**Hand-over note: visit to a press shop with a high-pressure air main**

The customer runs pneumatic presses and clamps. Wet, dirty air ruins their valves, and a varying supply upsets the clamping force. They need a three-piece air service unit: a filter, a pressure regulator with gauge and an oil-mist lubricator, joined in a row. We expect 3,000 a year.

**Must fit**
- Inlet left and outlet right, both ISO 228 G 1 1/2, for flat-sealing stud ends.
- Existing wall brackets take M6 screws and hold the unit 40 mm off the wall.
- No more than 450 mm long, 370 mm high and 180 mm out from the wall.
- One fitter lifts it into place: 7 kg at most.

**Must do**
- Take a supply that swings between 8 and 20 bar. Housings must pass a proof test at 30 bar.
- Set 1 to 14 bar by bare hand, with no more than 100 N at each side of the grip, and lock the setting.
- Hold the setting within 0.5 bar while the supply swings.
- Pass 4,000 l/min of free air, from 8 bar down to a 6 bar setting, with the outlet falling by less than 1 bar.
- Bring the line pressure down when the setting is turned down.
- Stop particles above 50 µm. Let water out by hand under pressure.
- Feed oil both when one valve ticks and at full flow. The drops must be visible and adjustable.
- Allow an oil top-up without shutting off the main.
- Work at 5 to 50 °C in oily shop air.

**Money and making**
Works cost should stay under €150, gauge included. The maker is a pneumatic fittings works. Tools must pay for themselves within 15,000 sets, and assembly is bench work by hand, with no dedicated machines.

---

## What the air asks for

The supply reaches 20 bar. I size the housings for 25 bar, to leave room for surges, and they must pass proof at 30 bar. At 25 bar the head-to-adapter joint, sealed at 90.1 mm, carries 2.5 × π/4 × 90.1² = 16 kN. The bowl's own seal, at 70.4 mm, carries 9.7 kN.

At 6 bar, 4,000 l/min shrinks to about 9.5 l/s. Through a 35 mm bore that is 10 m/s, so the ports are no bottleneck. The regulator's valve and springs decide the pressure drop.

## Fitting three devices into 450 × 370 mm

The heads are 125 mm long and the regulator body is 120 mm. Heights count from the pipe axis. The sight dome reaches 87 mm up and the drain cock 246 mm down.

| Choice | Taken | Alternative, and why it loses |
|---|---|---|
| Joining the devices | Double nipples with a 12.5 mm hexagon | Pipe unions: only (450 − 370)/2 = 40 mm is free for each, too short for a G 1 1/2 union |
| Handle | Downward, between the bowls | Upward: 202 + 246 = 448 mm high |
| Bowls | Aluminium, 3 mm wall | Clear polycarbonate: 2.0 × 31.75/3 = 21 MPa held for years at 50 °C in oil mist, too much for it |
| Valve | Pressure-balanced poppet | Plain poppet: a 12 bar supply swing on 779 mm² shifts the outlet by at least 3.7 bar |
| Setting force | Springs set directly by the screw | Pilot regulator: a second small valve to make and keep clean, against the cost aim |
| Springs | Two, nested | One of equal rate: 8 mm wire is solid at 53 mm, just the length left; 7 mm wire reaches 1,260 MPa |

Brass housings would weigh about three times as much as aluminium ones. Replacing 0.4 kg of aluminium would use up the whole mass allowance.

## Holding the setting while the supply swings

The diaphragm's fold has a mean diameter of 57 mm, an effective area of 2,550 mm². The main spring (7 mm wire, 46 mm outside, 4 active coils) gives 103 N/mm. The inner one (5 mm, 30 mm, 6.75 coils) gives 60 N/mm. From Gd⁴/8D³n they total about 164 N/mm.

The screw travels 26.5 mm before its locknut meets the bush. That gives 4.3 kN. Less the return spring, this balances about 16.5 bar. The springs then see some 800 MPa before curvature correction, so both are preset. They are wound in opposite hands so that they can't lock together.

The valve seat has a land from 31 to 32 mm. The poppet's piston runs in a 31.5 mm bore, the middle of that land, and a 2 mm drilling brings outlet pressure behind it. Supply pressure therefore has almost no net area to push on. The stem floats in the poppet, so their two guides can't bind.

The poppet lifts 3 mm. After the 0.3 mm bite of its rubber, π × 31 × 2.7 = 263 mm² is open. The specified flow needs about 65 mm², or 1 mm of lift. Each millimetre costs 0.66 bar.

When the setting is turned down, the diaphragm sinks away from the stem and uncovers a 3 mm relief hole. The air leaves through four vents in the bonnet floor. Half of each vent stays open even when the spring plate lies on that floor.

## Throwing out water, keeping dirt

Air enters a horseshoe chamber round a central riser. Ten slanted vanes spin it, so water goes to the wall and runs down. The air then passes inward through a 40 µm bronze element and up the riser. A baffle below the element calms the sump.

The drain screw seats from inside the bowl, so pressure helps to shut it. Its wing opens it by hand, and four turns bring it to a stop.

## Oil at a trickle and at full flow

One fixed venturi can't serve both. A 5 mm throat draws oil at low flow but would choke the line. A rubber flap therefore closes the main window beside it and bends aside as flow rises.

Bowl pressure lifts the oil past a ball valve to a needle, and the drops fall through a sight glass. Loosening the fill plug opens its blow-off holes. The rush of air shuts a second ball in the bowl's air feed, and the bowl loses its pressure while the main stays on. A small notch at that ball's seat restores the bowl's air pressure afterwards.

## Tools that 15,000 sets can carry

Filter and lubricator share one adapter and one bowl ring, so those two dies make 6,000 pieces a year each. Most joints are threads and O-rings, which suit hand assembly and service.

| Pieces | Material | Process and what it asks |
|---|---|---|
| Heads, regulator body | Aluminium A356 | Gravity die casting with slides, for the thick lugs and flange; draft, stock on threads |
| Adapters, rings, bowls, bonnet | Aluminium A380 | Pressure die casting; even walls, ribs along the pull |
| Swirl cap; baffle; venturi | ABS; PA6; acetal | Injection moulding; walls mostly 2 to 3 mm |
| Diaphragm, its fabric; poppet seal, relief pad | NBR, fabric; NBR | Moulded onto cloth or brass; no undercuts |
| Flap, glass seals | NBR | Die-cut sheet |
| Nipples, cap, poppet, stem, relief seat, bush, drain, dome base, gland, needle, plug | Brass | Turned bar; reliefs, lead-ins for seals |
| Dome sleeve | Aluminium 6061-T6 | Turned, then milled |
| Plates; adjusting screw; crossbar | Free-cutting steel; C45; 42CrMo4 | Turned; turned; ground |
| Setting springs; return and ball springs | Spring steel; stainless | Coiled |
| Drain wing | Steel S355 | Laser-cut and bent |
| Pickup tube, sight glass | TPU, borosilicate glass | Cut from stock |

Bought: the 63 mm gauge with rear G 1/4 thread, bronze element, tie rod, screws, locknut, balls, circlips, O-rings, spare plug and its copper ring.

## Building it on the bench

1. Filter: rod, swirl cap, element and baffle go into the head, then the adapter, the bowl with its drain, and the ring.
2. Regulator: poppet, return spring and cap go in from above. Diaphragm, springs and bonnet follow from below, then ten M6 screws and the handle.
3. Lubricator: venturi with flap, then the dome, whose nose locks it. Plug, balls, nipples, tube, adapter, bowl and ring follow.
4. Sealed double nipples join the three. Their threads are timed, so that the shoulders seat with the bowls plumb. Gauge and spare plug go in last.

## Check against the brief

| Target | Verdict |
|---|---|
| G 1 1/2 in and out, flat seats | Met: seat faces at least 58 mm wide, where ISO 1179 asks for 56 mm |
| M6 brackets, 40 mm off the wall | Met for screw size and room: 8 mm holes; the regulator flange clears the wall by 10 mm. The buyer must still confirm that the brackets suit holes 104 mm apart on each head |
| 450 × 370 mm, 180 mm from the wall | Met: 395 × 333 mm, 162 mm |
| 7 kg | Met: 6.18 kg |
| 30 bar proof | To be tested. The filter head's 6 mm roof, as a clamped plate, sees 0.75 × 3.0 × (37.4/6)² = 87 MPa. As-cast A356 yields at about that stress, so the castings must be specified as T6, which holds some 165 MPa |
| 1 to 14 bar, locked | Met by calculation: up to about 16.5 bar, with a locknut |
| 100 N at each side | To be tested: estimated 6 N m over 86 mm, or 70 N |
| Within 0.5 bar as supply swings | To be tested; seal friction of some 40 N is worth 0.16 bar, and at 4,000 l/min the smaller lift needed at 20 bar adds about 0.28 bar |
| Fall under 1 bar at 4,000 l/min | To be tested: about 0.65 bar at the valve, plus under 0.1 bar at the lubricator and 0.16 bar of seal friction |
| Pressure falls with the setting | To be tested: 7 mm² relief hole |
| 50 µm; draining under pressure | Not shown: the element stops 40 µm, but its ends and the swirl cap's joint with the cast riser need gaskets, or dirt can slip past; drain to be tested |
| Oil at low and full flow; visible, adjustable drops | Feed to be tested. The sight glass's two windows may end up side-on, so the dome's threads must be timed too; needle provided |
| Top-up with the main on | To be tested |
| 5 to 50 °C, oily air | To be tested; NBR seals chosen for it |
| €150 | Not costed. Shared adapters and rings and direct springs serve it |
| Tools within 15,000 sets | Not costed; the shared dies serve it |
| Hand assembly | Met: threads, hand pressing and one riveted wing |

Trade-offs, the first still open:
- Metal bowls hide the water and oil levels, so draining and filling go by routine. An overfull filter bowl would pass water on; I have to ask the buyer whether a routine is enough, or else add level glasses.
- Stiff springs make the outlet sag with flow.
- The handle has no stop at its backed-off end and can be unscrewed completely, though by then the springs are slack.

design.py (build123d, millimetres) builds the pieces and their assembly, and ends with product, the parts list, where each made piece names the folder of its shop programs. Its other words: bodies: what moves as one, the first standing still; joins: how the copies of a body hold; joints: a tree, each at 0 in the pose drawn; stops: copies that meet at the end of a range; followers: pushed along until they touch; springs: their two ends; order: each copy with the way it comes from, and how far; show: about six seconds of the product at work; stands: false if it is held, hung or bolted down; mounted: what a wall, door or bench holds; slings: cloth or cord fast to two bodies; limbs: a latch, tab or flap that bends as part of its piece; yearly: how many are made in a year; spec: the ratings, loads, sizes and flows of such a product. Part 1 of 3:

FILE: design.py
"""Three-piece compressed-air service unit, G 1 1/2: filter, regulator and oil-mist lubricator."""
from collections import namedtuple
from math import floor, radians, sqrt, tan

from build123d import *


UP, DOWN = (Align.CENTER, Align.CENTER, Align.MIN), (Align.CENTER, Align.CENTER, Align.MAX)
FOOT = (Align.CENTER, Align.MIN)
FLIP, ALONG = Rot(180, 0, 0), Rot(0, 90, 0)
SQUEEZE, SERVICE_SQUEEZE, SLIDING_SQUEEZE = 0.2, 0.15, 0.125  # of seals at rest, on what comes off by hand, and on the valve


class Ring(namedtuple("Ring", "bore cord squeeze", defaults=[SQUEEZE])):
    """An O-ring and the room that it takes."""
    gland = property(lambda s: s.bore + 2 * (1 - s.squeeze) * s.cord)
    width = property(lambda s: 1.5 * s.cord)
    lead = property(lambda s: 0.4 * s.cord)


class Thread(namedtuple("Thread", "d pitch length ring", defaults=[None])):
    """A screwed joint, measured from its shoulder; its O-ring lies in the relief of the male thread."""
    core = property(lambda s: floor(10 * (s.d - s.pitch) + 0.01) / 10)
    relief = property(lambda s: s.ring.width if s.ring else round(1.6 * s.pitch, 1))
    root = property(lambda s: s.ring.bore if s.ring else round(s.d - 1.5 * s.pitch, 1))
    tapped = property(lambda s: s.length + s.pitch / 2)
    depth = property(lambda s: s.length + 2 * s.pitch)


# Layout; heights count from the pipe's axis
AXIS_Z, DEVICE_X = 246, 135
DRAFT, CORE_DRAFT, BLEND = 0.75, 1.25, 2
ARROW_TIP, ARROW_TAILS, ARROW_W, ARROW_H = (5, 0), [(-5, 0), (1.5, 3), (1.5, -3)], 1.5, 0.5  # the way of the air, sunk into each housing's top

# Threads
PORT = Thread(47.8, 2.309, 18)  # ISO 228 G 1 1/2, between the devices; timed, so that the shoulders seat with the bowls plumb
PIPE_PORT = PORT._replace(length=21.5)  # inlet and outlet, threaded 22.5 deep for an ISO 1179 stud end
FILTER_PORTS, LUBRICATOR_PORTS = (PIPE_PORT, PORT), (PORT, PIPE_PORT)
GAUGE_PORT = Thread(13.16, 1.337, 12)  # ISO 228 G 1/4
DRAIN_PORT = Thread(9.73, 0.907, 9, Ring(8, 1.5))  # ISO 228 G 1/8
HEAD_THREAD = Thread(88, 2, 14, Ring(85, 3, SERVICE_SQUEEZE))
RING_THREAD = Thread(78, 1.5, 10)
CAP_THREAD = Thread(52, 1.5, 11, Ring(49, 2.5))
BASE_THREAD = Thread(20, 1, 6.5, Ring(18, 1.5))
SLEEVE_THREAD = Thread(20, 1, 7, Ring(18, 1.5))
GLAND_THREAD = Thread(14, 1, 7, Ring(12, 1.5))
FILL_THREAD = Thread(12, 1.5, 12, Ring(10, 1.5))
VALVE_THREAD = Thread(8, 1, 7)
RELIEF_THREAD = Thread(10, 1, 9)
ROD_THREAD = Thread(6, 1, 11)
DRAIN_THREAD = Thread(6, 1, 5.5)
NEEDLE_THREAD = Thread(7, 0.5, 5)
SET_THREAD = Thread(12, 1.5, 53.5)  # it ends under the locknut, which so stops the handle
FLANGE_THREAD = Thread(6, 1, 10)

# Heads of filter and lubricator
HEAD_L, HEAD_W, HEAD_TOP, HEAD_BOTTOM = 125, 64, 30, -34
BARREL_D, BARREL_EDGE, COLLAR_D, COLLAR_T = 88, 6, 100, 4
LUG_X, LUG_Z, LUG_R, LUG_FOOT, LUG_HOLE, LUG_EDGE = 52, 34, 7.5, 18, 8, 1
BOSS_D, BOSS_FACE_D, BOSS_H = 60, 58, 3  # round the ports; ISO 1179 asks for a flat seat of 56
FILTER_ARROWS, LUBRICATOR_ARROW, REGULATOR_ARROW = [(0, -30), (0, 30)], (0, 31.5), (-46, 0)
BELL_D, BELL_TOP, PORT_CORE_D = 78, 24, 43.4
RISER_D, RISER_BORE, RISER_Z, BRIDGE_W, OUTLET_D, OUTLET_END = 45, 36, -32, 44, 36, 8
ROD_BOSS_D, ROD_BOSS_Z, ROD_L = 13, 9, 140
CORNER_POCKET, POCKET_PITCH, POCKET_H = (22, 17), (93, 39), 19
NIPPLE_AF, NIPPLE_BORE = 50, 35  # DN 35, fitted with thread sealant

# Adapter, bowl and ring
ADAPTER_D, ADAPTER_BAND, ADAPTER_NECK_D, ADAPTER_CONE, ADAPTER_H = 98, 21.5, 79, 58, 74
RIBS, RIB_W, RIB_H = 24, 2.4, 0.8
BOWL_D, OIL_BOWL_H, FILTER_BOWL_H, BOWL_WALL = 69.5, 128, 125, 3
BOWL_FLANGE_D, BOWL_FLANGE_T, BOWL_SPIGOT_H, BOWL_RING, BOWL_RING_Z = 75, 3, 8, Ring(67, 2, SERVICE_SQUEEZE), 2
RING_D, RING_H, RING_LIP, RING_BORE, RING_EDGE = 85, 16.5, 4, 70.5, 2.5
DRAIN_BOSS_D, DRAIN_Z, DRAIN_FLOOR = 21, -127, 8

# Filter insert
ELEMENT_D, ELEMENT_BORE, ELEMENT_L = 44, 38, 70
PLASTIC_WALL, SWIRL_D, SWIRL_HUB_D, SWIRL_H, VANES, VANE_H, VANE_T = 2.5, 76, 50, 12, 10, 9, 2.5
SWIRL_BORE, FINS, FIN_T = 35, 3, 2
BAFFLE_D, BAFFLE_SKIRT, BAFFLE_HUB_D, BAFFLE_HUB_H = 55, 8, 12, 13

# Drain cock
DRAIN_AF, DRAIN_HEX_H, DRAIN_OUT, DRAIN_COLLAR_D, DRAIN_COLLAR_T = 12, 4.5, 4, 14, 1
DRAIN_SEAT_D, DRAIN_HEAD_D, DRAIN_HEAD_H, DRAIN_NECK_D, DRAIN_BORE, DRAIN_CROSS, DRAIN_CROSS_Z = 6.8, 7.8, 1.5, 4.5, 2.2, 2, -6.8
DRAIN_RING, DRAIN_RING_Z = Ring(4.5, 1), -4.5
TENON_AF, RIVET_D, RIVET_H, WING_HOLE = 4, 7, 0.6, (6.1, 4.1)
WING_L, WING_W, WING_T, WING_TAB, WING_TAB_H, WING_BEND, WING_WAIST = 32, 12.5, 1.5, 8, 4.5, 1.25, 7  # tabs of 4 leave too short a leg beyond the bend

# Regulator body
BODY_L, BODY_W, BODY_TOP, BODY_BOTTOM, BODY_BEVEL = 120, 59, 29, -41, (9, 7.5)
NECK_D, NECK_TOP, CONE_D = 65, 35.5, 102
FLANGE_D, FLANGE_TOP, FLANGE_Z, SCREWS, SCREW_PCD, SCREW_HOLE = 122, -35.5, -48.5, 10, 108, 6.6
GAUGE_Z, GAUGE_Y, GAUGE_BOSS_D, GAUGE_SEAT_D = -21, 55, 22, 25
CHAMBER_D, DECK_TOP, DECK_T, SEAT_D, SEAT_LAND, SEAT_Z = 48.5, 2, 5, 31, 0.5, 4
INLET_WALL_X, OUTLET_WALL_X, DECK_END_X = -24.5, 30, -18.5
DOME_D, DUCT_W, GUIDE_D, GUIDE_BORE, GUIDE_TOP, SENSE_X, SENSE_D, SENSE_DEPTH = 88, 52, 20, 10, -22, 18, 4, 32

# Cap and poppet
CAP_D, CAP_AF, CAP_H, CAP_FLANGE_D, CAP_FLANGE_T = 47, 41, 14, 60, 3.5
CAP_GUIDE_D, CAP_CEILING, LIFT = 38, 9.5, 3
POPPET_D, POPPET_T, POPPET_H, POCKET_D, BALANCE_X, BALANCE_D = 38, 5, 24, 25, 7.5, 2
POPPET_SEAL, RELIEF_PAD, SEAL_BITE = (35, 27, 1.5), (7, 2), 0.3  # vulcanised into recesses
POPPET_RING, POPPET_RING_Z = Ring(28, 2, SLIDING_SQUEEZE), 19  # as wide as the middle of the seat's land, which balances the poppet
STEM_RING, STEM_RING_Z, PLAY = Ring(6.5, 2, SLIDING_SQUEEZE), -33, 0.08
PIN_D, PIN_HOLE, PIN_L = 6, 6.5, 8  # the stem floats in the poppet, so that their two guides can't bind
STEM_CLIP = dict(groove=5.7, slot=0.8, t=0.7, back=1.3, lug=2.7, gap=1.5)  # DIN 471 6 x 0.7
RETURN_SPRING = dict(wire=2.5, outer=24, active_coils=6, preload=22)

# Diaphragm and setting springs
DIAPHRAGM_D, DIAPHRAGM_T, DIAPHRAGM_GRIP, DIAPHRAGM_HOLE, FABRIC_T = 99, 2, 1.7, 14, 0.4
FOLD_D, FOLD_R, FOLD_H, FOLD_T, FOLD_EDGE = 57, 2.5, 4, 1.5, 1.2
BEAD_D, BEAD_W, BEAD_H, BEAD_GROOVE_W, BEAD_GROOVE_H = 94, 2.2, 1.7, 3, 1.2
RELIEF_AF, RELIEF_H, RELIEF_D, RELIEF_TRAVEL, CUP_D, CUP_H = 22, 4, 3, 1, 10.8, 2.5
PLATE_D, PLATE_T, STEP_D, STEP_H, SPIGOT_D, SPIGOT_H, SPRING_PLATE_Z, DIMPLE_D, DIMPLE_ANGLE = 52, 4, 31, 1.5, 19, 5, -136, 10, 120
MAIN_SPRING = dict(wire=7, outer=46, active_coils=4, preload=0.1)  # both are preset and ground; their load is static
INNER_SPRING = dict(wire=5, outer=30, active_coils=6.75, preload=0.1, hand="left")  # so that it can't lock into the main spring

# Bonnet and handle
BONNET_T, BONNET_D, BONNET_END_D, BONNET_SIDE, BONNET_H, BONNET_NECK_D, BONNET_NECK_H = 7, 65, 60, 89, 94.5, 29, 12
BONNET_WALL, BONNET_FLOOR, MOUTH_D, MOUTH_EDGE, GUIDES, GUIDE_RIB_D, VENTS, VENT_PCD, VENT_D = 4.5, 6, 63, 1.5, 8, 47, 4, 46, 4
BUSH_D, BUSH_FLANGE_D, BUSH_FLANGE_T, BUSH_SEAT_D, PRESS = 18, 22, 3, 22.5, 0.05
SCREW_END_Z, BAR_Z, BAR_D, BAR_L, LOCKNUT_Z, LOCKNUT_AF, LOCKNUT_H = -202.5, -195.5, 6, 96, -187.5, 18, 6
FLANGE_SCREW_L = 16
GAUGE_D, GAUGE_DEPTH, GAUGE_NECK, GAUGE_GAP, GAUGE_DIAL, GAUGE_LUG, DIAL_RIVETS = 63, 27.5, 6.5, 1.5, 29, 2.5, [(-6, -20), (6, -20)]
PORT_SEAL = (17.9, 13.2, 1.5)  # DIN 7603 A 13 x 18

# Lubricator, inside
TUBE_W, SIDE_POCKET_L, VENTURI_D, VENTURI_FROM, VENTURI_TO, VENTURI_WINDOW = 52, 46, 38, -14.5, 15, 30
VENTURI_PLAY, VENTURI_RING, VENTURI_RINGS_X = 0.3, Ring(35.5, 1.5), (-13, -6.2)  # on both sides of the oil groove, and short of the nose's hole
JET_Z, JET_D, JET_WEB, JET_THROAT, JET_MOUTH, DRIP_D, NOSE_D, NOSE_Z = 10.5, 11, 9, 5, 7, 3, 6, 16
THROAT_X, OIL_X, PICKUP_X, AIR_X, OIL_D, OIL_GROOVE_H = -2, 7, -8, -27, 2.5, 0.6
FLAP_T, FLAP_GRIP, TONGUE_D, TONGUE_Z, FLAP_HOLE = 3, 2.5, 32, 4, 10
KEY_W, KEY_H, KEY_PLAY = 4, 3, 0.5
VALVE_Z, VALVE_BOSS_D, VALVE_AF, VALVE_HEX_H, VALVE_BORE, VALVE_POCKET, VALVE_FLOOR, BARB_L = -40, 14, 10, 4, 2.5, 5, 2, 9
AIR_CHAMBER, VALVE_OFFSET, BLEED = 12.7, 2, (1.5, 0.2)
OIL_BALL_D, AIR_BALL_D, BALL_SPRING = 4, 6, dict(wire=0.25, outer=3.2, active_coils=10, preload=1)
PICKUP_D, PICKUP_BORE, PICKUP_L = 6, 4, 180

# Sight dome and fill plug
BASE_D, BASE_H, BASE_STEP, BASE_TOP_D, BASE_AF = 28, 14, 7, 25.5, 24
SLEEVE_D, SLEEVE_H, SLEEVE_AF, SLEEVE_FLAT, WINDOW_W, WINDOW_Z, WINDOW_H, WINDOW_R = 22, 32, 18, 13, 9, 2, 16, 1.6
GLASS_D, GLASS_BORE, GLASS_TOP, GLASS_SEAL_D, GLASS_SEAL_T, SEAL_RECESS, SEAL_RECESS_D = 8, 5, 20.5, 11, 2, 0.6, 11.8
GLAND_AF, GLAND_H, GLAND_FLANGE_T = 13, 11, 1.5
NEEDLE_RING, NEEDLE_RING_Z, NEEDLE_SEAT_D, NEEDLE_SEAT_Z, NEEDLE_TOP, FEED_D, FEED_Z = Ring(3.5, 1), -5.2, 2, -9, 6.5, 1.5, -8
NEEDLE_POINT, NEEDLE_TAPER, NEEDLE_LIFT, CLIP_BORE = 3, 3, 2, 8
NEEDLE_CLIP = dict(groove=8.4, slot=0.9, t=0.8, back=-1.1, lug=-2.4, gap=2.4)  # DIN 472 8 x 0.8
FILL_AT, FILL_D, FILL_H, FILL_SOCKET, FILL_SOCKET_H = (-10, -28), 18, 12, 8, 7
BLOW_OFF_D, BLOW_OFF_CROSS, BLOW_OFF_Z = 3, 2, -3.8


def lean(height, angle=DRAFT):
    return abs(height) * tan(radians(angle))


def turned(*points):
    """A solid about z from its half section (r, z); a third number rounds that corner."""
    with BuildPart() as solid:
        with BuildSketch(Plane.XZ) as half:
            with BuildLine():
                Polyline(*[p[:2] for p in points], close=True)
            make_face()
            for r, z, radius in (p for p in points if len(p) == 3):
                fillet(half.vertices().sort_by_distance((r, z, 0))[0], radius)
        revolve(axis=Axis.Z)
    return solid.part


def cored(outline):
    """The solid between an outline and the axis."""
    return turned((0, outline[0][1]), *outline, (0, outline[-1][1]))


def groove(root, z, width):
    return turned((root / 2, z), (root / 2 + 6, z), (root / 2 + 6, z + width), (root / 2, z + width))


def stud(thread, z=0):
    """The outline of a male thread, from its tip up to a shoulder at z."""
    r, lead = thread.d / 2, 0.7 * thread.pitch
    return [(r - lead, z - thread.length), (r, z - thread.length + 1.2 * thread.pitch), (r, z)]


def relief(thread, z=0):
    return groove(thread.root, z - thread.relief, thread.relief)


def mouth(thread):
    """The outline of the chamfer, and of the O-ring's seat, in front of a female thread."""
    if not thread.ring:
        return [(thread.d / 2 + 0.3, 0), (thread.d / 2, -0.3)]
    r = thread.ring.gland / 2
    return [(r + lean(thread.ring.lead, 30), 0), (r, -thread.ring.lead), (r, -thread.ring.width), (thread.d / 2, -thread.ring.width)]


def socket(thread, depth=None):
    """The room of a female thread below z = 0: tapped through to depth, or blind with a run-out."""
    if depth:
        return cored([*mouth(thread), (thread.d / 2, -depth)])
    return cored([*mouth(thread), (thread.d / 2, -thread.tapped), (thread.core / 2, -thread.tapped), (thread.core / 2, -thread.depth)])


def hexagon(across, z, height):
    with BuildPart() as prism:
        with BuildSketch(Plane.XY.offset(z)):
            RegularPolygon(across / 2, 6, major_radius=False)
        extrude(amount=height)
    return prism.part


def arch(width, height, radius, length, angle=DRAFT):
    """A bar along x that stands on z = 0, with drafted sides and rounded upper edges."""
    with BuildPart() as bar:
        with BuildSketch(Plane.YZ) as section:
            Trapezoid(width, height, 90 - angle, align=FOOT)
            if radius:
                fillet(section.vertices().group_by(Axis.Y)[-1], radius)
        extrude(amount=length / 2, both=True)
    return bar.part


def duct(width, length):
    """A passage's wall inside a casting: half round below the pipe's axis, drafted up to the roof."""
    rise = HEAD_TOP + width / 2
    return Pos(0, 0, HEAD_TOP) * Rot(180, 0, 0) * arch(width + 2 * lean(HEAD_TOP, CORE_DRAFT), rise, width / 2 - 0.1, length, CORE_DRAFT)


def ends(length):
    """The inlet's and the outlet's face, z pointing out."""
    return [Location((side * length / 2, 0, 0), (0, side * 90, 0)) for side in (-1, 1)]


def port_core(*steps):
    """A slide's core below a port's face: the port, then further (diameter, depth) steps."""
    outline, start = [], 0
    for d, depth in steps:
        outline += [(d / 2, -start), (d / 2 - lean(depth - start, CORE_DRAFT), -depth)]
        start = depth
    return cored(outline)


def port_boss(d, face):
    return cored([(face / 2, 0), (d / 2, -BOSS_H), (d / 2, -2 * BOSS_H)])


def arrow():
    with BuildPart() as mark:
        with BuildSketch():
            for tail in ARROW_TAILS:
                SlotArc(Edge.make_line(tail, ARROW_TIP), ARROW_W)
        extrude(amount=-ARROW_H)
    return mark.part


def blended(block, body, above):
    """A block and a round body as one casting, blended where they meet above a height."""
    both = block + body
    return both.fillet(BLEND, [edge for edge in new_edges(block, body, combined=both) if edge.center().Z > above])


def barrel(block):
    """A head's barrel on its collar, blended into the block that carries the ports."""
    collar_top = HEAD_BOTTOM + COLLAR_T
    body = cored([(COLLAR_D / 2, HEAD_BOTTOM), (COLLAR_D / 2 - lean(COLLAR_T, 2), collar_top, 1.5), (BARREL_D / 2, collar_top, 3),
                  (BARREL_D / 2 - lean(HEAD_TOP - collar_top), HEAD_TOP, BARREL_EDGE)])
    return blended(Pos(0, 0, HEAD_BOTTOM) * block, Rot(0, 0, 90) * body, collar_top + 3)


def lug_plates():
    height = LUG_Z + LUG_R - HEAD_BOTTOM
    with BuildPart() as plates:
        with Locations(*[Location((x, 0, HEAD_BOTTOM), (0, 0, 90)) for x in (-LUG_X, LUG_X)]):
            add(arch(LUG_FOOT, height, LUG_R - 0.1, 2 * HEAD_W, CORE_DRAFT))
        add(Pos(0, 0, HEAD_BOTTOM) * arch(HEAD_W, 2 * height, 0, HEAD_L), mode=Mode.INTERSECT)
        fillet([edge for edge in plates.edges() if edge.center().Z > 0 and edge.center().Y ** 2 > 1], LUG_EDGE)
    return plates.part


SPIGOT_END = HEAD_BOTTOM - HEAD_THREAD.length


def bell():
    """The room in a head that opens toward the bowl."""
    return cored([(BELL_D / 2, SPIGOT_END), (BELL_D / 2 - lean(BELL_TOP - SPIGOT_END, CORE_DRAFT), BELL_TOP, 3)])


def corner_pockets():
    """Cored from below in the four heavy corners beside the ports, outside the collar that backs the O-ring."""
    with BuildPart() as pockets:
        with BuildSketch(Plane.XY.offset(HEAD_BOTTOM)):
            with GridLocations(*POCKET_PITCH, 2, 2):
                RectangleRounded(*CORNER_POCKET, 2)
        extrude(amount=POCKET_H, taper=2.5)
        Cylinder(PORT.d / 2 + 3.5, HEAD_L, rotation=(0, 90, 0), mode=Mode.SUBTRACT)
        add(cored([(ADAPTER_D / 2, HEAD_BOTTOM), (ADAPTER_D / 2 + 1, HEAD_BOTTOM + POCKET_H)]), mode=Mode.SUBTRACT)
    return pockets.part


def finished_head(casting, ports):
    """Ports, adapter thread and wall holes, as both heads have them."""
    with BuildPart() as head:
        add(casting)
        add(turned((BELL_D / 2, SPIGOT_END), *stud(HEAD_THREAD, HEAD_BOTTOM), (BELL_D / 2 - lean(HEAD_THREAD.length, CORE_DRAFT), HEAD_BOTTOM)))
        add(relief(HEAD_THREAD, HEAD_BOTTOM), mode=Mode.SUBTRACT)
        add([end * socket(port) for end, port in zip(ends(HEAD_L), ports)], mode=Mode.SUBTRACT)
        with Locations(*[Location((x, 0, LUG_Z), (90, 0, 0)) for x in (-LUG_X, LUG_X)]):
            Hole(LUG_HOLE / 2)
    return head.part


def filter_cores():
    inlet, outlet = ends(HEAD_L)
    return [inlet * port_core((PORT_CORE_D, HEAD_L / 2 - RISER_D / 2 - 5)),
            outlet * port_core((PORT_CORE_D, PORT.depth + 1), (OUTLET_D, HEAD_L / 2 - OUTLET_END))]


def filter_casting():
    rise = BELL_TOP - RISER_Z
    with BuildPart() as room:  # a horseshoe round the riser
        add(bell())
        add(cored([(RISER_D / 2, RISER_Z), (RISER_D / 2 + lean(rise, CORE_DRAFT), BELL_TOP)]), mode=Mode.SUBTRACT)
        add(Pos(BELL_D / 2, 0, 0) * duct(BRIDGE_W, BELL_D), mode=Mode.SUBTRACT)
        add(Pos(BELL_D / 2, 0, 0) * ALONG * cored([(BRIDGE_W / 2 - 1, -8), (BRIDGE_W / 2 + 7, 0)]), mode=Mode.SUBTRACT)  # the wall behind the outlet's thread
        add(turned((0, RISER_Z), (RISER_BORE / 2, RISER_Z), (RISER_BORE / 2 - lean(rise, CORE_DRAFT), BELL_TOP, 2),
                   (ROD_BOSS_D / 2 + 0.7, BELL_TOP, 2), (ROD_BOSS_D / 2, ROD_BOSS_Z), (0, ROD_BOSS_Z)))
    with BuildPart() as head:
        add(barrel(arch(HEAD_W, HEAD_TOP - HEAD_BOTTOM + 2 * BLEND, 0, 2 * LUG_X)))
        split(bisect_by=Plane.XY.offset(HEAD_TOP), keep=Keep.BOTTOM)
        add(lug_plates())
        with Locations(*ends(HEAD_L)):
            add(port_boss(BOSS_D, BOSS_FACE_D))
        with Locations(*[(*place, HEAD_TOP) for place in FILTER_ARROWS]):
            add(arrow(), mode=Mode.SUBTRACT)
        add([room.part, corner_pockets(), *filter_cores()], mode=Mode.SUBTRACT)
    return head.part


def drilled(d, depth):
    """A hole below z = 0 that ends in the drill's point."""
    return turned((0, 0), (d / 2, 0), (d / 2, -depth), (0, -depth - 0.3 * d))


def make_filter_head():
    with BuildPart() as head:
        add(finished_head(filter_casting(), FILTER_PORTS))
        with Locations(Location((0, 0, ROD_BOSS_Z), (180, 0, 0))):  # for the tie rod
            add([drilled(ROD_THREAD.core, ROD_THREAD.depth + 3), socket(ROD_THREAD, ROD_THREAD.depth)], mode=Mode.SUBTRACT)
    return head.part


FLAP_X = VENTURI_TO + FLAP_GRIP  # the shoulder that the flap's rim and the venturi's lip lie on
VALVES = [Location((x, 0, VALVE_Z), (180, 0, 0)) for x in (PICKUP_X, AIR_X)]
VENTURI_SEAT = [(VENTURI_D / 2 + 0.7, VENTURI_FROM), (VENTURI_D / 2, VENTURI_FROM + 1.2), (VENTURI_D / 2, FLAP_X)]
OIL_GROOVE = [(VENTURI_D / 2, PICKUP_X - 2.7), (VENTURI_D / 2 + OIL_GROOVE_H, PICKUP_X - 1.4),  # the oil holes open in it, clear of the O-ring that slides past
              (VENTURI_D / 2 + OIL_GROOVE_H, PICKUP_X + 0.8), (VENTURI_D / 2, PICKUP_X + 1.8)]


def lubricator_cores():
    inlet, outlet = ends(HEAD_L)
    parting = FLAP_X - 1
    with BuildPart() as keyway:  # for the venturi's key
        with BuildSketch(Plane.YZ.offset(parting)):
            with Locations((0, -VENTURI_D / 2)):
                RectangleRounded(KEY_W + KEY_PLAY, KEY_W, 0.5, align=FOOT)
        extrude(amount=HEAD_L / 2 - PIPE_PORT.length - parting, taper=-CORE_DRAFT)
    return [inlet * port_core((PORT_CORE_D, PORT.depth + 1), (VENTURI_D + 3, HEAD_L / 2 + VENTURI_FROM), (VENTURI_D - 2, HEAD_L / 2 + parting)),
            outlet * port_core((PORT_CORE_D, PIPE_PORT.depth + 1), (TONGUE_D + 3.2, HEAD_L / 2 - parting)) + keyway.part]


def lubricator_casting():
    with BuildPart() as room:  # pockets before and behind the air passage
        add(bell())
        add(duct(TUBE_W, HEAD_L), mode=Mode.SUBTRACT)
        with PolarLocations(BELL_D / 2, 2):  # blunts the pockets' ends
            add(Rot(0, 0, 90) * duct(BELL_D - SIDE_POCKET_L, BELL_D), mode=Mode.SUBTRACT)
        with Locations((*FILL_AT, HEAD_TOP - FILL_THREAD.length)):
            Cone(FILL_D / 2 + 1, FILL_D / 2 + 1.6, FILL_THREAD.length, align=UP, mode=Mode.SUBTRACT)
    with BuildPart() as head:
        add([barrel(arch(HEAD_W, HEAD_TOP - HEAD_BOTTOM - 0.5, HEAD_W / 2 - 0.6, HEAD_L)), lug_plates()])
        add([room.part, corner_pockets(), Pos(*LUBRICATOR_ARROW, HEAD_TOP) * arrow()], mode=Mode.SUBTRACT)
        with Locations(*VALVES):
            Cone(VALVE_BOSS_D / 2 + 1, VALVE_BOSS_D / 2, 25, rotation=(0, 0, 90), align=DOWN)
        add(lubricator_cores(), mode=Mode.SUBTRACT)
    return head.part


def make_lubricator_head():
    with BuildPart() as head:
        add(finished_head(lubricator_casting(), LUBRICATOR_PORTS))
        add(ALONG * cored([*VENTURI_SEAT[:2], *OIL_GROOVE, VENTURI_SEAT[2]]), mode=Mode.SUBTRACT)
        with Locations((0, 0, HEAD_TOP)):
            add(socket(BASE_THREAD), mode=Mode.SUBTRACT)
            Hole(NOSE_D / 2, HEAD_TOP)
            with Locations((PICKUP_X, 0)):
                Hole(OIL_D / 2, HEAD_TOP)
            with Locations(FILL_AT):
                add([socket(FILL_THREAD, FILL_THREAD.depth), drilled(FILL_THREAD.core, FILL_THREAD.depth + 3)], mode=Mode.SUBTRACT)
        with Locations(*VALVES):  # the balls' chambers; the hole in the roof lies aside, so that no ball shuts it
            add([socket(VALVE_THREAD), Pos(0, VALVE_OFFSET) * drilled(VALVE_BORE, -VALVE_Z)], mode=Mode.SUBTRACT)
        with Locations(VALVES[1]):
            Cylinder(VALVE_THREAD.core / 2, AIR_CHAMBER, align=DOWN, mode=Mode.SUBTRACT)
    return head.part


NIPPLE_HEX = DEVICE_X - HEAD_L / 2 - BODY_L / 2
NIPPLE_OUTSIDE = [*stud(PORT, -NIPPLE_HEX / 2), (NIPPLE_AF / 2 - 0.2, -NIPPLE_HEX / 2), (NIPPLE_AF / 2 + 4, -NIPPLE_HEX / 2 + 1.5)]


def make_double_nipple():
    with BuildPart() as nipple:
        add(cored([*NIPPLE_OUTSIDE, (NIPPLE_AF / 2 + 4, 0)]))
        add(hexagon(NIPPLE_AF, -NIPPLE_AF, NIPPLE_AF), mode=Mode.INTERSECT)
        add(relief(PORT, -NIPPLE_HEX / 2), mode=Mode.SUBTRACT)
        mirror(about=Plane.XY)
        Hole(NIPPLE_BORE / 2)
    return nipple.part


def grip_ribs(d, top, bottom):
    """Ribs round a band of diameter d at its top, which narrow downward with its draft."""
    with BuildPart() as ribs:
        with BuildSketch(Plane((0, 0, top), (1, 0, 0), (0, 0, -1))):
            with PolarLocations(d / 2 - 1, RIBS):
                RectangleRounded(2 * (1 + RIB_H), RIB_W + 0.4, 0.9)
        extrude(amount=top - bottom, taper=1)
    return ribs.part


ADAPTER_SHOULDER = RING_THREAD.length - ADAPTER_H
BOWL_SEAT = [(BOWL_RING.gland / 2 + 0.6, -ADAPTER_H), (BOWL_RING.gland / 2, 1.5 - ADAPTER_H), (BOWL_RING.gland / 2, 4 - ADAPTER_CONE)]


def adapter_casting():
    band, neck, waist = ADAPTER_D / 2 - lean(ADAPTER_BAND, 1), ADAPTER_NECK_D / 2, BOWL_RING.gland / 2 - 0.5
    with BuildPart() as adapter:
        add(cored([(ADAPTER_D / 2, 0), (band, -ADAPTER_BAND), (neck + 0.4, -ADAPTER_CONE, 12), (neck - 0.1, -ADAPTER_H)]))
        add(grip_ribs(ADAPTER_D, 0, -ADAPTER_BAND - 0.5))
        add(cored([(HEAD_THREAD.core / 2 - 0.3, 0), (HEAD_THREAD.core / 2 - 1.1, -ADAPTER_BAND, 5), (waist, -ADAPTER_CONE), (waist - 0.6, -ADAPTER_H)]), mode=Mode.SUBTRACT)
    return adapter.part


def make_adapter():
    with BuildPart() as adapter:
        add(adapter_casting())
        add(socket(HEAD_THREAD), mode=Mode.SUBTRACT)
        add(turned(*stud(RING_THREAD, ADAPTER_SHOULDER), (RING_D / 2, ADAPTER_SHOULDER), (RING_D / 2, -ADAPTER_H)), mode=Mode.SUBTRACT)
        add(relief(RING_THREAD, ADAPTER_SHOULDER), mode=Mode.SUBTRACT)
        add(cored(BOWL_SEAT), mode=Mode.SUBTRACT)
    return adapter.part


RING_FLOOR = RING_LIP - RING_H
RING_FEMALE = RING_THREAD._replace(length=-RING_FLOOR - 2 * RING_THREAD.pitch)


def ring_casting():
    with BuildPart() as ring:
        add(cored([(RING_D / 2 + 0.05, 0), (RING_D / 2 + 0.05 - lean(RING_H, 1), -RING_H, 1.5)]))
        add(grip_ribs(RING_D, 0, -RING_H + 1.5))
        add(cored([(RING_THREAD.core / 2 - 0.3, 0), (RING_THREAD.core / 2 - 0.7, RING_FLOOR + 0.4), (RING_BORE / 2 - 0.3, RING_FLOOR + 0.4),
                   (RING_BORE / 2 - 0.5, -RING_H)]), mode=Mode.SUBTRACT)
    return ring.part


RING_TOP = [(RING_D / 2, 0, RING_EDGE), (RING_D / 2, -RING_EDGE - 0.5), (RING_D / 2 + 2, -RING_EDGE - 0.5)]  # turned, with the ribs' ends
RING_MOUTH = [(RING_BORE / 2 + 0.6, RING_FLOOR), (RING_BORE / 2, RING_FLOOR - 0.6), (RING_BORE / 2, -RING_H)]


def make_bowl_ring():
    with BuildPart() as ring:
        add(ring_casting())
        add(cored([*RING_TOP, (RING_D / 2 + 2, -RING_H)]), mode=Mode.INTERSECT)
        add([socket(RING_FEMALE), cored(RING_MOUTH)], mode=Mode.SUBTRACT)
    return ring.part


SPIGOT_R = BOWL_RING.gland / 2 - 0.1
BOWL_RIM = [(SPIGOT_R - 0.4, BOWL_SPIGOT_H), (SPIGOT_R, BOWL_SPIGOT_H - 1), (SPIGOT_R, 0), (BOWL_FLANGE_D / 2, 0), (BOWL_FLANGE_D / 2, -BOWL_FLANGE_T)]
BOWL_GROOVE = (BOWL_RING.bore, BOWL_RING_Z, BOWL_RING.width)


def bowl_casting(height):
    inside, end = BOWL_D / 2 - BOWL_WALL, BOWL_D / 2 - lean(height - BOWL_D / 2) - 0.2
    with BuildPart() as bowl:
        add(cored([*BOWL_RIM, (BOWL_D / 2, -BOWL_FLANGE_T, 0.5), (BOWL_D / 2 - lean(height - BOWL_FLANGE_T), -height, end)]))
        add(cored([(inside + lean(BOWL_SPIGOT_H + BOWL_FLANGE_T), BOWL_SPIGOT_H),
                   (inside - lean(height - BOWL_WALL - BOWL_FLANGE_T), BOWL_WALL - height, end - BOWL_WALL)]), mode=Mode.SUBTRACT)
    return bowl.part


def make_oil_bowl():
    return bowl_casting(OIL_BOWL_H) - groove(*BOWL_GROOVE)


def filter_bowl_casting():
    with BuildPart() as bowl:
        add(bowl_casting(FILTER_BOWL_H))
        with Locations((0, 0, DRAIN_Z)):  # the boss's top is the floor, from which all the water drains
            add(cored([(DRAIN_BOSS_D / 2, 0, 1.5), (DRAIN_BOSS_D / 2 + 4, DRAIN_FLOOR)]))
            add(cored([(DRAIN_PORT.core / 2 - 0.8, 0), (DRAIN_PORT.core / 2 - 0.4, DRAIN_FLOOR)]), mode=Mode.SUBTRACT)
    return bowl.part


def make_filter_bowl():
    with BuildPart() as bowl:
        add(filter_bowl_casting())
        add([groove(*BOWL_GROOVE), Pos(0, 0, DRAIN_Z) * FLIP * socket(DRAIN_PORT, DRAIN_FLOOR)], mode=Mode.SUBTRACT)
    return bowl.part


def spokes(foot, top):
    """Bars round the swirl cap's hub, one at each vane, from their widths at foot and top."""
    with BuildPart() as bars:
        with BuildSketch(Plane.YZ.offset(SWIRL_HUB_D / 2 - 2.2)):
            Polygon(*[(y, -SWIRL_H) for y in foot], *[(y, VANE_H - SWIRL_H) for y in top[::-1]], align=None)
        bar = extrude(amount=SWIRL_D / 2, mode=Mode.PRIVATE)
        with PolarLocations(0, VANES):
            add(bar)
    return bars.part


VANE_FOOT, VANE_TOP = ([y - VANE_T / 2, y + VANE_T / 2] for y in (-VANE_H / 2, VANE_H / 2))  # at 45 degrees
UNDER_VANE = [-VANE_H / 2, VANE_TOP[1] + 0.4], [VANE_H / 2, VANE_TOP[1]]


def make_swirl_cap():  # screwed up the tie rod against the riser, it stays when the element is changed
    hub, bore, boss = SWIRL_HUB_D / 2, SWIRL_BORE / 2, BAFFLE_HUB_D / 2
    guide = ELEMENT_BORE / 2 - 0.3
    with BuildPart() as fins:  # they carry the boss, and their slopes lead the element home
        with BuildSketch():
            with PolarLocations(boss - 1, FINS):
                Rectangle(guide, FIN_T + 0.2, align=(Align.MIN, Align.CENTER))
        extrude(amount=-SWIRL_H, taper=1)
        add(cored([(guide + 0.1, 0), (guide, -2 * PLASTIC_WALL), (boss + 0.5, -SWIRL_H)]), mode=Mode.INTERSECT)
    with BuildPart() as cap:
        add(spokes(VANE_FOOT, VANE_TOP) & cored([(SWIRL_D / 2, -SWIRL_H), (SWIRL_D / 2 - 0.2, 0)]))
        add(spokes(*UNDER_VANE) & cored([(hub + 0.1, -SWIRL_H), (hub + 0.4, 0)]))  # under a vane the draft runs the other way
        add(turned((bore, 0), (hub - 0.2, 0, 1), (hub, -SWIRL_H), (hub - 1, -SWIRL_H), (hub - PLASTIC_WALL + 0.1, 3 - SWIRL_H),
                   (hub - PLASTIC_WALL - 0.1, -PLASTIC_WALL), (bore + 0.1, -PLASTIC_WALL)))
        add([fins.part, cored([(boss - 0.3, 0), (boss - 0.5, -SWIRL_H)])])
        Hole(ROD_THREAD.d / 2)
    return cap.part


def make_element():  # sintered bronze, 40 micron
    return turned((ELEMENT_BORE / 2, 0), (ELEMENT_D / 2, 0), (ELEMENT_D / 2, -ELEMENT_L), (ELEMENT_BORE / 2, -ELEMENT_L))


def make_baffle():
    seat, spigot, hub, wall = ELEMENT_D / 2 + 1, ELEMENT_BORE / 2 - 0.2, BAFFLE_HUB_D / 2, PLASTIC_WALL
    with BuildPart() as baffle:
        add(turned((0, 0), (spigot - 2, 0), (spigot - 1.8, 3), (spigot - 0.2, 3), (spigot, 0), (seat, 0, 1), (BAFFLE_D / 2, -BAFFLE_SKIRT),
                   (BAFFLE_D / 2 - wall, -BAFFLE_SKIRT), (seat - 1.3, -wall, 1), (hub + 0.2, -wall, 1), (hub, -BAFFLE_HUB_H), (0, -BAFFLE_HUB_H)))
        Hole(ROD_THREAD.d / 2)
    return baffle.part


def hex_outline(across, z, height):
    """The chamfered corners of a hexagon that rises from z."""
    flat, corner = across / 2 - 0.1, across / 2 * 1.2
    edge = (corner - flat) * tan(radians(30))
    return [(flat, z), (corner, z + edge), (corner, z + height - edge), (flat, z + height)]


def hex_head(across, z, height):
    return hexagon(across, z, height) & cored(hex_outline(across, z, height))


DRAIN_SEAT_Z, DRAIN_THREAD_Z = -DRAIN_PORT.length, DRAIN_HEX_H - DRAIN_THREAD.length
DRAIN_BODY = [*stud(DRAIN_PORT), (DRAIN_COLLAR_D / 2, 0), (DRAIN_COLLAR_D / 2, DRAIN_HEX_H - 0.6), (DRAIN_AF / 2 - 0.1, DRAIN_HEX_H)]
DRAIN_SEAT = [(DRAIN_SEAT_D / 2, DRAIN_SEAT_Z), (DRAIN_RING.gland / 2, DRAIN_SEAT_Z + 0.6), (DRAIN_RING.gland / 2, DRAIN_THREAD_Z)]


def make_drain_body():
    """Drawn thread down; it is fitted thread up."""
    with BuildPart() as body:
        add(cored(DRAIN_BODY))
        with BuildSketch(Plane.XY.offset(DRAIN_COLLAR_T)):
            Circle(DRAIN_COLLAR_D)
            RegularPolygon(DRAIN_AF / 2, 6, major_radius=False, mode=Mode.SUBTRACT)
        extrude(amount=DRAIN_HEX_H, mode=Mode.SUBTRACT)
        add([relief(DRAIN_PORT), cored(DRAIN_SEAT), Pos(0, 0, DRAIN_HEX_H) * socket(DRAIN_THREAD, DRAIN_THREAD.length)], mode=Mode.SUBTRACT)
    return body.part


# The screw goes in from the bowl's side, and its head shuts on the body's inner end; screwed in, it opens until the wing meets the body
WING_Z = DRAIN_HEX_H + DRAIN_OUT
DRAIN_CONE = [(d / 2, DRAIN_SEAT_Z + (DRAIN_SEAT_D - d) / 2) for d in (DRAIN_HEAD_D, DRAIN_NECK_D)]
DRAIN_SCREW = [(DRAIN_HEAD_D / 2, DRAIN_SEAT_Z - DRAIN_HEAD_H), *DRAIN_CONE, (DRAIN_NECK_D / 2, DRAIN_RING_Z - 2),
               (DRAIN_THREAD.d / 2, DRAIN_RING_Z - 0.5), (DRAIN_THREAD.d / 2, WING_Z)]
DRAIN_GROOVE = (DRAIN_RING.bore, DRAIN_RING_Z, DRAIN_RING.width)


def tenon(height):
    with BuildPart() as end:
        Cylinder(DRAIN_THREAD.d / 2, height, align=UP)
        Box(DRAIN_THREAD.d, TENON_AF, height, align=UP, mode=Mode.INTERSECT)
    return end.part


def drain_screw(end):
    """In the drain body's coordinates, shut; end is what stands on the wing's shoulder."""
    with BuildPart() as screw:
        add([cored(DRAIN_SCREW), Pos(0, 0, WING_Z) * end])
        add([groove(*DRAIN_GROOVE), Pos(0, 0, WING_Z + 5) * drilled(DRAIN_BORE, WING_Z + 5 - DRAIN_CROSS_Z + 1.2)], mode=Mode.SUBTRACT)
        with Locations(Location((0, 0, DRAIN_CROSS_Z), (90, 0, 0))):
            Hole(DRAIN_CROSS / 2)
    return screw.part


def make_drain_screw():
    return drain_screw(tenon(WING_T) + Pos(0, 0, WING_T) * Cylinder(RIVET_D / 2, RIVET_H, align=UP))


def make_drain_wing():
    with BuildPart() as wing:
        with BuildSketch(Plane.YZ) as channel:
            Rectangle(WING_W, WING_TAB_H, align=FOOT)
            fillet(channel.vertices().group_by(Axis.Y)[0], WING_BEND + WING_T)
            with Locations((0, WING_T)):
                RectangleRounded(WING_W - 2 * WING_T, 2 * WING_TAB_H, WING_BEND, align=FOOT, mode=Mode.SUBTRACT)
        extrude(amount=WING_L / 2, both=True)
        with GridLocations(0, 2 * WING_WAIST, 1, 2):
            Box(WING_L - 2 * WING_TAB, WING_WAIST, 4 * WING_TAB_H, mode=Mode.SUBTRACT)
        with BuildSketch():
            Circle(WING_HOLE[0] / 2)
            Rectangle(WING_L, WING_HOLE[1], mode=Mode.INTERSECT)
        extrude(amount=WING_T, mode=Mode.SUBTRACT)
    return wing.part


DECK_UNDER = DECK_TOP - DECK_T
RELIEF_TOP = FLANGE_Z + DIAPHRAGM_GRIP + RELIEF_H
GUIDE_Z = RELIEF_TOP + LIFT  # the stem's guide stops the diaphragm
CAP_RUN_OUT = [(CAP_THREAD.core / 2, NECK_TOP - CAP_THREAD.depth), (CAP_THREAD.core / 2 - 2, NECK_TOP - CAP_THREAD.depth - 3.5)]
SEAT_BORE = [(SEAT_D / 2 + 2.5, SEAT_Z + 1.5), (SEAT_D / 2 + 2.5, SEAT_Z), (SEAT_D / 2, SEAT_Z, 0.2), (SEAT_D / 2, DECK_UNDER - 2)]
SEAT_FOOT = (SEAT_D / 2 + SEAT_LAND + SEAT_Z - DECK_TOP + 0.3, DECK_TOP - 0.3)  # of the cone that leaves a narrow land
GUIDE_LEAD_D, GUIDE_LEAD_Z = GUIDE_BORE + 4, GUIDE_TOP + lean(2, 60)  # for the stem's O-ring
GAUGE_FACES = [Location((0, side * GAUGE_Y, GAUGE_Z), (-side * 90, 0, 0)) for side in (-1, 1)]


def regulator_cores():
    """The inlet's core ends above the deck, the outlet's below it."""
    inlet, outlet = ends(BODY_L)
    far, slope = PORT_CORE_D, lean(OUTLET_WALL_X - DECK_END_X, CORE_DRAFT)
    with BuildPart() as deck:
        with BuildSketch(Plane.XZ):
            Polygon((INLET_WALL_X, -far), (DECK_END_X, -far), (DECK_END_X, DECK_UNDER - slope), (OUTLET_WALL_X, DECK_UNDER),
                    (OUTLET_WALL_X, far), (DECK_END_X, far), (DECK_END_X, DECK_TOP + 0.7), (INLET_WALL_X, DECK_TOP + 0.5), align=None)
        extrude(amount=far, both=True)
    return [inlet * port_core((PORT_CORE_D, BODY_L / 2 + DECK_END_X)) - deck.part, outlet * port_core((PORT_CORE_D, BODY_L / 2 - DECK_END_X)) - deck.part]


def regulator_casting():
    height, seat = BODY_TOP - BODY_BOTTOM, SEAT_D / 2
    with BuildPart() as room:  # over the diaphragm
        add(cored([(DOME_D / 2, FLANGE_Z), (DOME_D / 2 - 0.4, FLANGE_TOP + 2, 6), (DUCT_W / 2 + 4, -8, 2)]))
        add(duct(DUCT_W, BODY_L), mode=Mode.SUBTRACT)
        add(cored([(GUIDE_D / 2, GUIDE_Z, 1.5), (GUIDE_D / 2 + 1, -DUCT_W / 3)]), mode=Mode.SUBTRACT)
    with BuildPart() as block:
        with BuildSketch(Plane.XY.offset(BODY_BOTTOM)):
            Rectangle(BODY_L - 2 * BOSS_H + 2.5, BODY_W)
        extrude(amount=height, taper=DRAFT)
        chamfer(block.edges().filter_by(Axis.X).group_by(Axis.Z)[-1], *BODY_BEVEL, reference=block.faces().sort_by(Axis.Z)[-1])
        fillet([edge for edge in block.edges() if abs(edge.center().X) > 1 and edge.center().Z > FLANGE_TOP], 1.2)
    neck = cored([(FLANGE_D / 2 - lean(FLANGE_Z - BODY_BOTTOM, 1.5), FLANGE_Z), (FLANGE_D / 2, BODY_BOTTOM), (FLANGE_D / 2 - 0.2, FLANGE_TOP, 1.5),
                  (CONE_D / 2, FLANGE_TOP, 2), (NECK_D / 2, 0, 10), (NECK_D / 2 - lean(NECK_TOP, 1), NECK_TOP, 1)])
    with BuildPart() as body:
        add(blended(block.part, neck, FLANGE_TOP + 0.2))
        with Locations(*ends(BODY_L)):
            add(port_boss(BODY_W - 2.5, BODY_W - 2.5 - 2 * BOSS_H))
        with Locations((0, 0, FLANGE_TOP)):  # the gauge bosses, with stock and draft on their ends
            add(Rot(0, 0, 90) * arch(GAUGE_BOSS_D + 1, GAUGE_Z + GAUGE_BOSS_D / 2 - FLANGE_TOP, GAUGE_BOSS_D / 2 - 0.2, FLANGE_D, 2)
                & arch(2 * GAUGE_Y + 3.5, height, 0, FLANGE_D, 1.5))
        add(cored([(CHAMBER_D / 2, NECK_TOP), (CHAMBER_D / 2 - 1, DECK_TOP, 2), (seat + 3.3, DECK_TOP), (seat + 1.5, SEAT_Z + 1),
                   (seat - 1, SEAT_Z + 1), (seat - 1.4, DECK_UNDER - 2)]), mode=Mode.SUBTRACT)  # the poppet's chamber and seat
        add([room.part, *regulator_cores()], mode=Mode.SUBTRACT)
    return body.part


def make_regulator_body():
    with BuildPart() as body:
        add(regulator_casting())
        with Locations(*ends(BODY_L)):
            add(socket(PORT), mode=Mode.SUBTRACT)
        add([Pos(0, 0, NECK_TOP) * socket(CAP_THREAD), cored(CAP_RUN_OUT)], mode=Mode.SUBTRACT)
        add([cored(SEAT_BORE), turned(SEAT_FOOT, *((SEAT_FOOT[0] + side * 3, SEAT_FOOT[1] + 3) for side in (1, -1)))], mode=Mode.SUBTRACT)
        add([cored([(GUIDE_LEAD_D / 2, GUIDE_LEAD_Z), (GUIDE_BORE / 2, GUIDE_TOP)]), Pos(*REGULATOR_ARROW, BODY_TOP) * arrow()], mode=Mode.SUBTRACT)
        with Locations(*GAUGE_FACES):
            Cylinder(GAUGE_SEAT_D / 2, 3, align=UP, mode=Mode.SUBTRACT)
            add([socket(GAUGE_PORT, GAUGE_PORT.depth), drilled(GAUGE_PORT.core, GAUGE_PORT.depth + 5)], mode=Mode.SUBTRACT)
        with Locations(Location((0, 0, FLANGE_Z), (180, 0, 0))):  # from below
            Cylinder(DIAPHRAGM_D / 2 + 0.5, DIAPHRAGM_GRIP, align=DOWN, mode=Mode.SUBTRACT)
            add(FLIP * washer(BEAD_D + BEAD_GROOVE_W, BEAD_D - BEAD_GROOVE_W, DIAPHRAGM_GRIP + BEAD_GROOVE_H), mode=Mode.SUBTRACT)
            add([drilled(GUIDE_BORE, SENSE_DEPTH), Pos(SENSE_X, 0) * drilled(SENSE_D, SENSE_DEPTH)], mode=Mode.SUBTRACT)
            with PolarLocations(SCREW_PCD / 2, SCREWS):
                add(socket(FLANGE_THREAD), mode=Mode.SUBTRACT)
    return body.part


POPPET_Z = SEAT_Z - SEAL_BITE  # its face, with which the seal lies flush
CAP_END = POPPET_Z + POPPET_T + LIFT + 1 - NECK_TOP  # clear of the lifted poppet
CAP_LOWER = [(CAP_GUIDE_D / 2 - 0.5, CAP_END), (CAP_GUIDE_D / 2, CAP_END + 0.5), (CAP_GUIDE_D / 2, -CAP_THREAD.length, 1), *stud(CAP_THREAD), (CAP_FLANGE_D / 2, 0)]
CAP_UPPER = [(CAP_FLANGE_D / 2, CAP_FLANGE_T, 2), (CAP_D / 2, CAP_FLANGE_T, 1), (CAP_D / 2, CAP_H, 1.5)]
CAP_BORE = [(POPPET_RING.gland / 2 + 0.7, CAP_END), (POPPET_RING.gland / 2, CAP_END + 2), (POPPET_RING.gland / 2, CAP_CEILING)]


def make_cap():
    with BuildPart() as cap:
        add(cored([*CAP_LOWER, *CAP_UPPER]))
        add([relief(CAP_THREAD), cored(CAP_BORE)], mode=Mode.SUBTRACT)
        with Locations(*[(0, side * (CAP_AF + CAP_D) / 2, CAP_FLANGE_T) for side in (-1, 1)]):
            Box(CAP_FLANGE_D, CAP_D, CAP_H, align=UP, mode=Mode.SUBTRACT)
    return cap.part


PISTON_R = (POPPET_RING.gland - PLAY) / 2
POPPET_OUTSIDE = [(POPPET_D / 2, 0), (POPPET_D / 2, POPPET_T), (PISTON_R, POPPET_T), (PISTON_R, POPPET_H - 0.5), (PISTON_R - 0.5, POPPET_H)]
POPPET_GROOVE = (POPPET_RING.bore, POPPET_RING_Z, POPPET_RING.width)


def make_poppet():
    with BuildPart() as poppet:
        add(cored(POPPET_OUTSIDE))
        add([groove(*POPPET_GROOVE), make_poppet_seal()], mode=Mode.SUBTRACT)
        with Locations((0, 0, POPPET_H)):
            CounterBoreHole(PIN_HOLE / 2, POCKET_D / 2, POPPET_H - POPPET_T)
        with Locations((BALANCE_X, 0)):
            Hole(BALANCE_D / 2)
    return poppet.part


def washer(d, hole, thickness):
    with BuildPart() as ring:
        Cylinder(d / 2, thickness, align=UP)
        Hole(hole / 2)
    return ring.part


def make_poppet_seal():
    return washer(*POPPET_SEAL)


STEM_L, STEM_R = POPPET_Z - RELIEF_TOP + CUP_H, (GUIDE_BORE - PLAY) / 2
STEM_OUTSIDE = [(STEM_R - 0.4, -STEM_L), (STEM_R, 0.7 - STEM_L), (STEM_R, 0), (PIN_D / 2, 0), (PIN_D / 2, PIN_L - 0.8), (PIN_D / 2 - 0.4, PIN_L)]
STEM_GROOVE = (STEM_RING.bore, STEM_RING_Z - POPPET_Z, STEM_RING.width)
STEM_CLIP_GROOVE = (STEM_CLIP["groove"], POPPET_T, STEM_CLIP["slot"])


def make_relief_pad():  # in the stem's coordinates; its flat button shuts the relief hole wherever the stem stands in the cup
    d, thickness = RELIEF_PAD
    return cored([(d / 2 - 1, -STEM_L - SEAL_BITE), (d / 2 - 0.7, -STEM_L), (d / 2, -STEM_L), (d / 2, thickness - STEM_L)])


def make_stem():  # in the poppet's coordinates
    with BuildPart() as stem:
        add(cored(STEM_OUTSIDE))
        add([groove(*STEM_GROOVE), groove(*STEM_CLIP_GROOVE), make_relief_pad()], mode=Mode.SUBTRACT)
    return stem.part


def folded(z, depth):
    """An outline across the diaphragm, z above its underside where it is flat and depth above it in the fold."""
    r, foot, edge = FOLD_R - depth, depth - FOLD_H, FOLD_EDGE + depth
    return [(DIAPHRAGM_HOLE / 2, z), (FOLD_D / 2 - r, z, edge), (FOLD_D / 2 - r, foot, r - 0.05),
            (FOLD_D / 2 + r, foot, r - 0.05), (FOLD_D / 2 + r, z, edge), (DIAPHRAGM_D / 2, z)]


def make_diaphragm_fabric():  # on the side away from the pressure
    return turned(*folded(0, 0), *folded(FABRIC_T, FABRIC_T)[::-1])


def make_diaphragm():  # its bead seals, and centres it, in the body's groove
    *face, rim = folded(DIAPHRAGM_T, FOLD_T)
    top = DIAPHRAGM_T + BEAD_H
    inside, outside = ((BEAD_D + side * BEAD_W) / 2 for side in (-1, 1))
    bead = [(inside, DIAPHRAGM_T), (inside, top, 1), (outside, top, 1), (outside, DIAPHRAGM_T)]
    return turned(*face, *bead, rim, *folded(FABRIC_T, FABRIC_T)[::-1])


RELIEF_OUTSIDE = [*stud(RELIEF_THREAD), (DIAPHRAGM_HOLE / 2, 0), (DIAPHRAGM_HOLE / 2, DIAPHRAGM_GRIP)]

def make_relief_seat():
    with BuildPart() as seat:
        add([cored(RELIEF_OUTSIDE), hex_head(RELIEF_AF, DIAPHRAGM_GRIP, RELIEF_H)])
        add(relief(RELIEF_THREAD), mode=Mode.SUBTRACT)
        with Locations((0, 0, DIAPHRAGM_GRIP + RELIEF_H)):
            CounterBoreHole(RELIEF_D / 2, CUP_D / 2, CUP_H)
    return seat.part


def plate_outline(d, edge):
    """A disc on z = 0; its step centres the main spring, its spigot the inner one."""
    return [(d / 2, 0, edge), (d / 2, PLATE_T), (STEP_D / 2, PLATE_T, 0.5), (STEP_D / 2, PLATE_T + STEP_H), (SPIGOT_D / 2, PLATE_T + STEP_H, 0.5),
            (SPIGOT_D / 2, PLATE_T + SPIGOT_H - 1), (SPIGOT_D / 2 - 1, PLATE_T + SPIGOT_H)]


DIAPHRAGM_PLATE, SPRING_PLATE = plate_outline(PLATE_D, 1.5), plate_outline(MAIN_SPRING["outer"], 0.5)


def make_diaphragm_plate():
    with BuildPart() as plate:
        add(cored(DIAPHRAGM_PLATE))
        add(Rot(180, 0, 0) * socket(RELIEF_THREAD, PLATE_T + SPIGOT_H), mode=Mode.SUBTRACT)
    return plate.part


DIMPLE_H = DIMPLE_D / 2 / tan(radians(DIMPLE_ANGLE / 2))


def make_spring_plate():
    with BuildPart() as plate:
        add(cored(SPRING_PLATE))
        Cone(DIMPLE_D / 2, 0, DIMPLE_H, align=UP, mode=Mode.SUBTRACT)
    return plate.part


BONNET_END = -BONNET_H - BONNET_NECK_H
FLOOR_Z = BONNET_FLOOR - BONNET_H
BUSH_Z = FLOOR_Z - BUSH_FLANGE_T  # its flange lies sunk in the floor
MOUTH = [(MOUTH_D / 2 + 2, 0), (MOUTH_D / 2, 0, MOUTH_EDGE), (MOUTH_D / 2, -2), (MOUTH_D / 2 - 1, -4)]  # the diaphragm rolls over this edge


def bonnet_casting():
    inside, rib_top = BONNET_END_D / 2 - BONNET_WALL, -PLATE_T - RELIEF_TRAVEL
    with BuildPart() as bonnet:
        add(cored([(FLANGE_D / 2, 0), (FLANGE_D / 2 - lean(BONNET_T, 1.5), -BONNET_T, 1.5), (BONNET_D / 2, -BONNET_T, 6), (BONNET_END_D / 2, -BONNET_SIDE, 2),
                   (BONNET_END_D / 2 - 4, -BONNET_H, 2), (BONNET_NECK_D / 2 + 0.3, -BONNET_H, 1.5), (BONNET_NECK_D / 2, BONNET_END, 1)]))
        with BuildPart(mode=Mode.SUBTRACT):  # the springs' room, with ribs that guide them and stop the plate
            add(cored([(MOUTH_D / 2, 0), (MOUTH_D / 2 - 0.3, -4, 2), (BONNET_D / 2 - BONNET_WALL, -9, 3), (inside, FLOOR_Z, 2)]))
            with BuildSketch(Plane.XY.offset(FLOOR_Z)):
                with PolarLocations(GUIDE_RIB_D / 2, GUIDES, 180 / GUIDES):
                    RectangleRounded(12, 6.5, 1.8, align=(Align.MIN, Align.CENTER))
            extrude(amount=rib_top - FLOOR_Z, taper=DRAFT, mode=Mode.SUBTRACT)
        add(cored([(BUSH_D / 2 + 0.6, FLOOR_Z), (BUSH_D / 2 - 0.3, FLOOR_Z - 0.9), (BUSH_D / 2 - 1, BONNET_END)]), mode=Mode.SUBTRACT)
    return bonnet.part
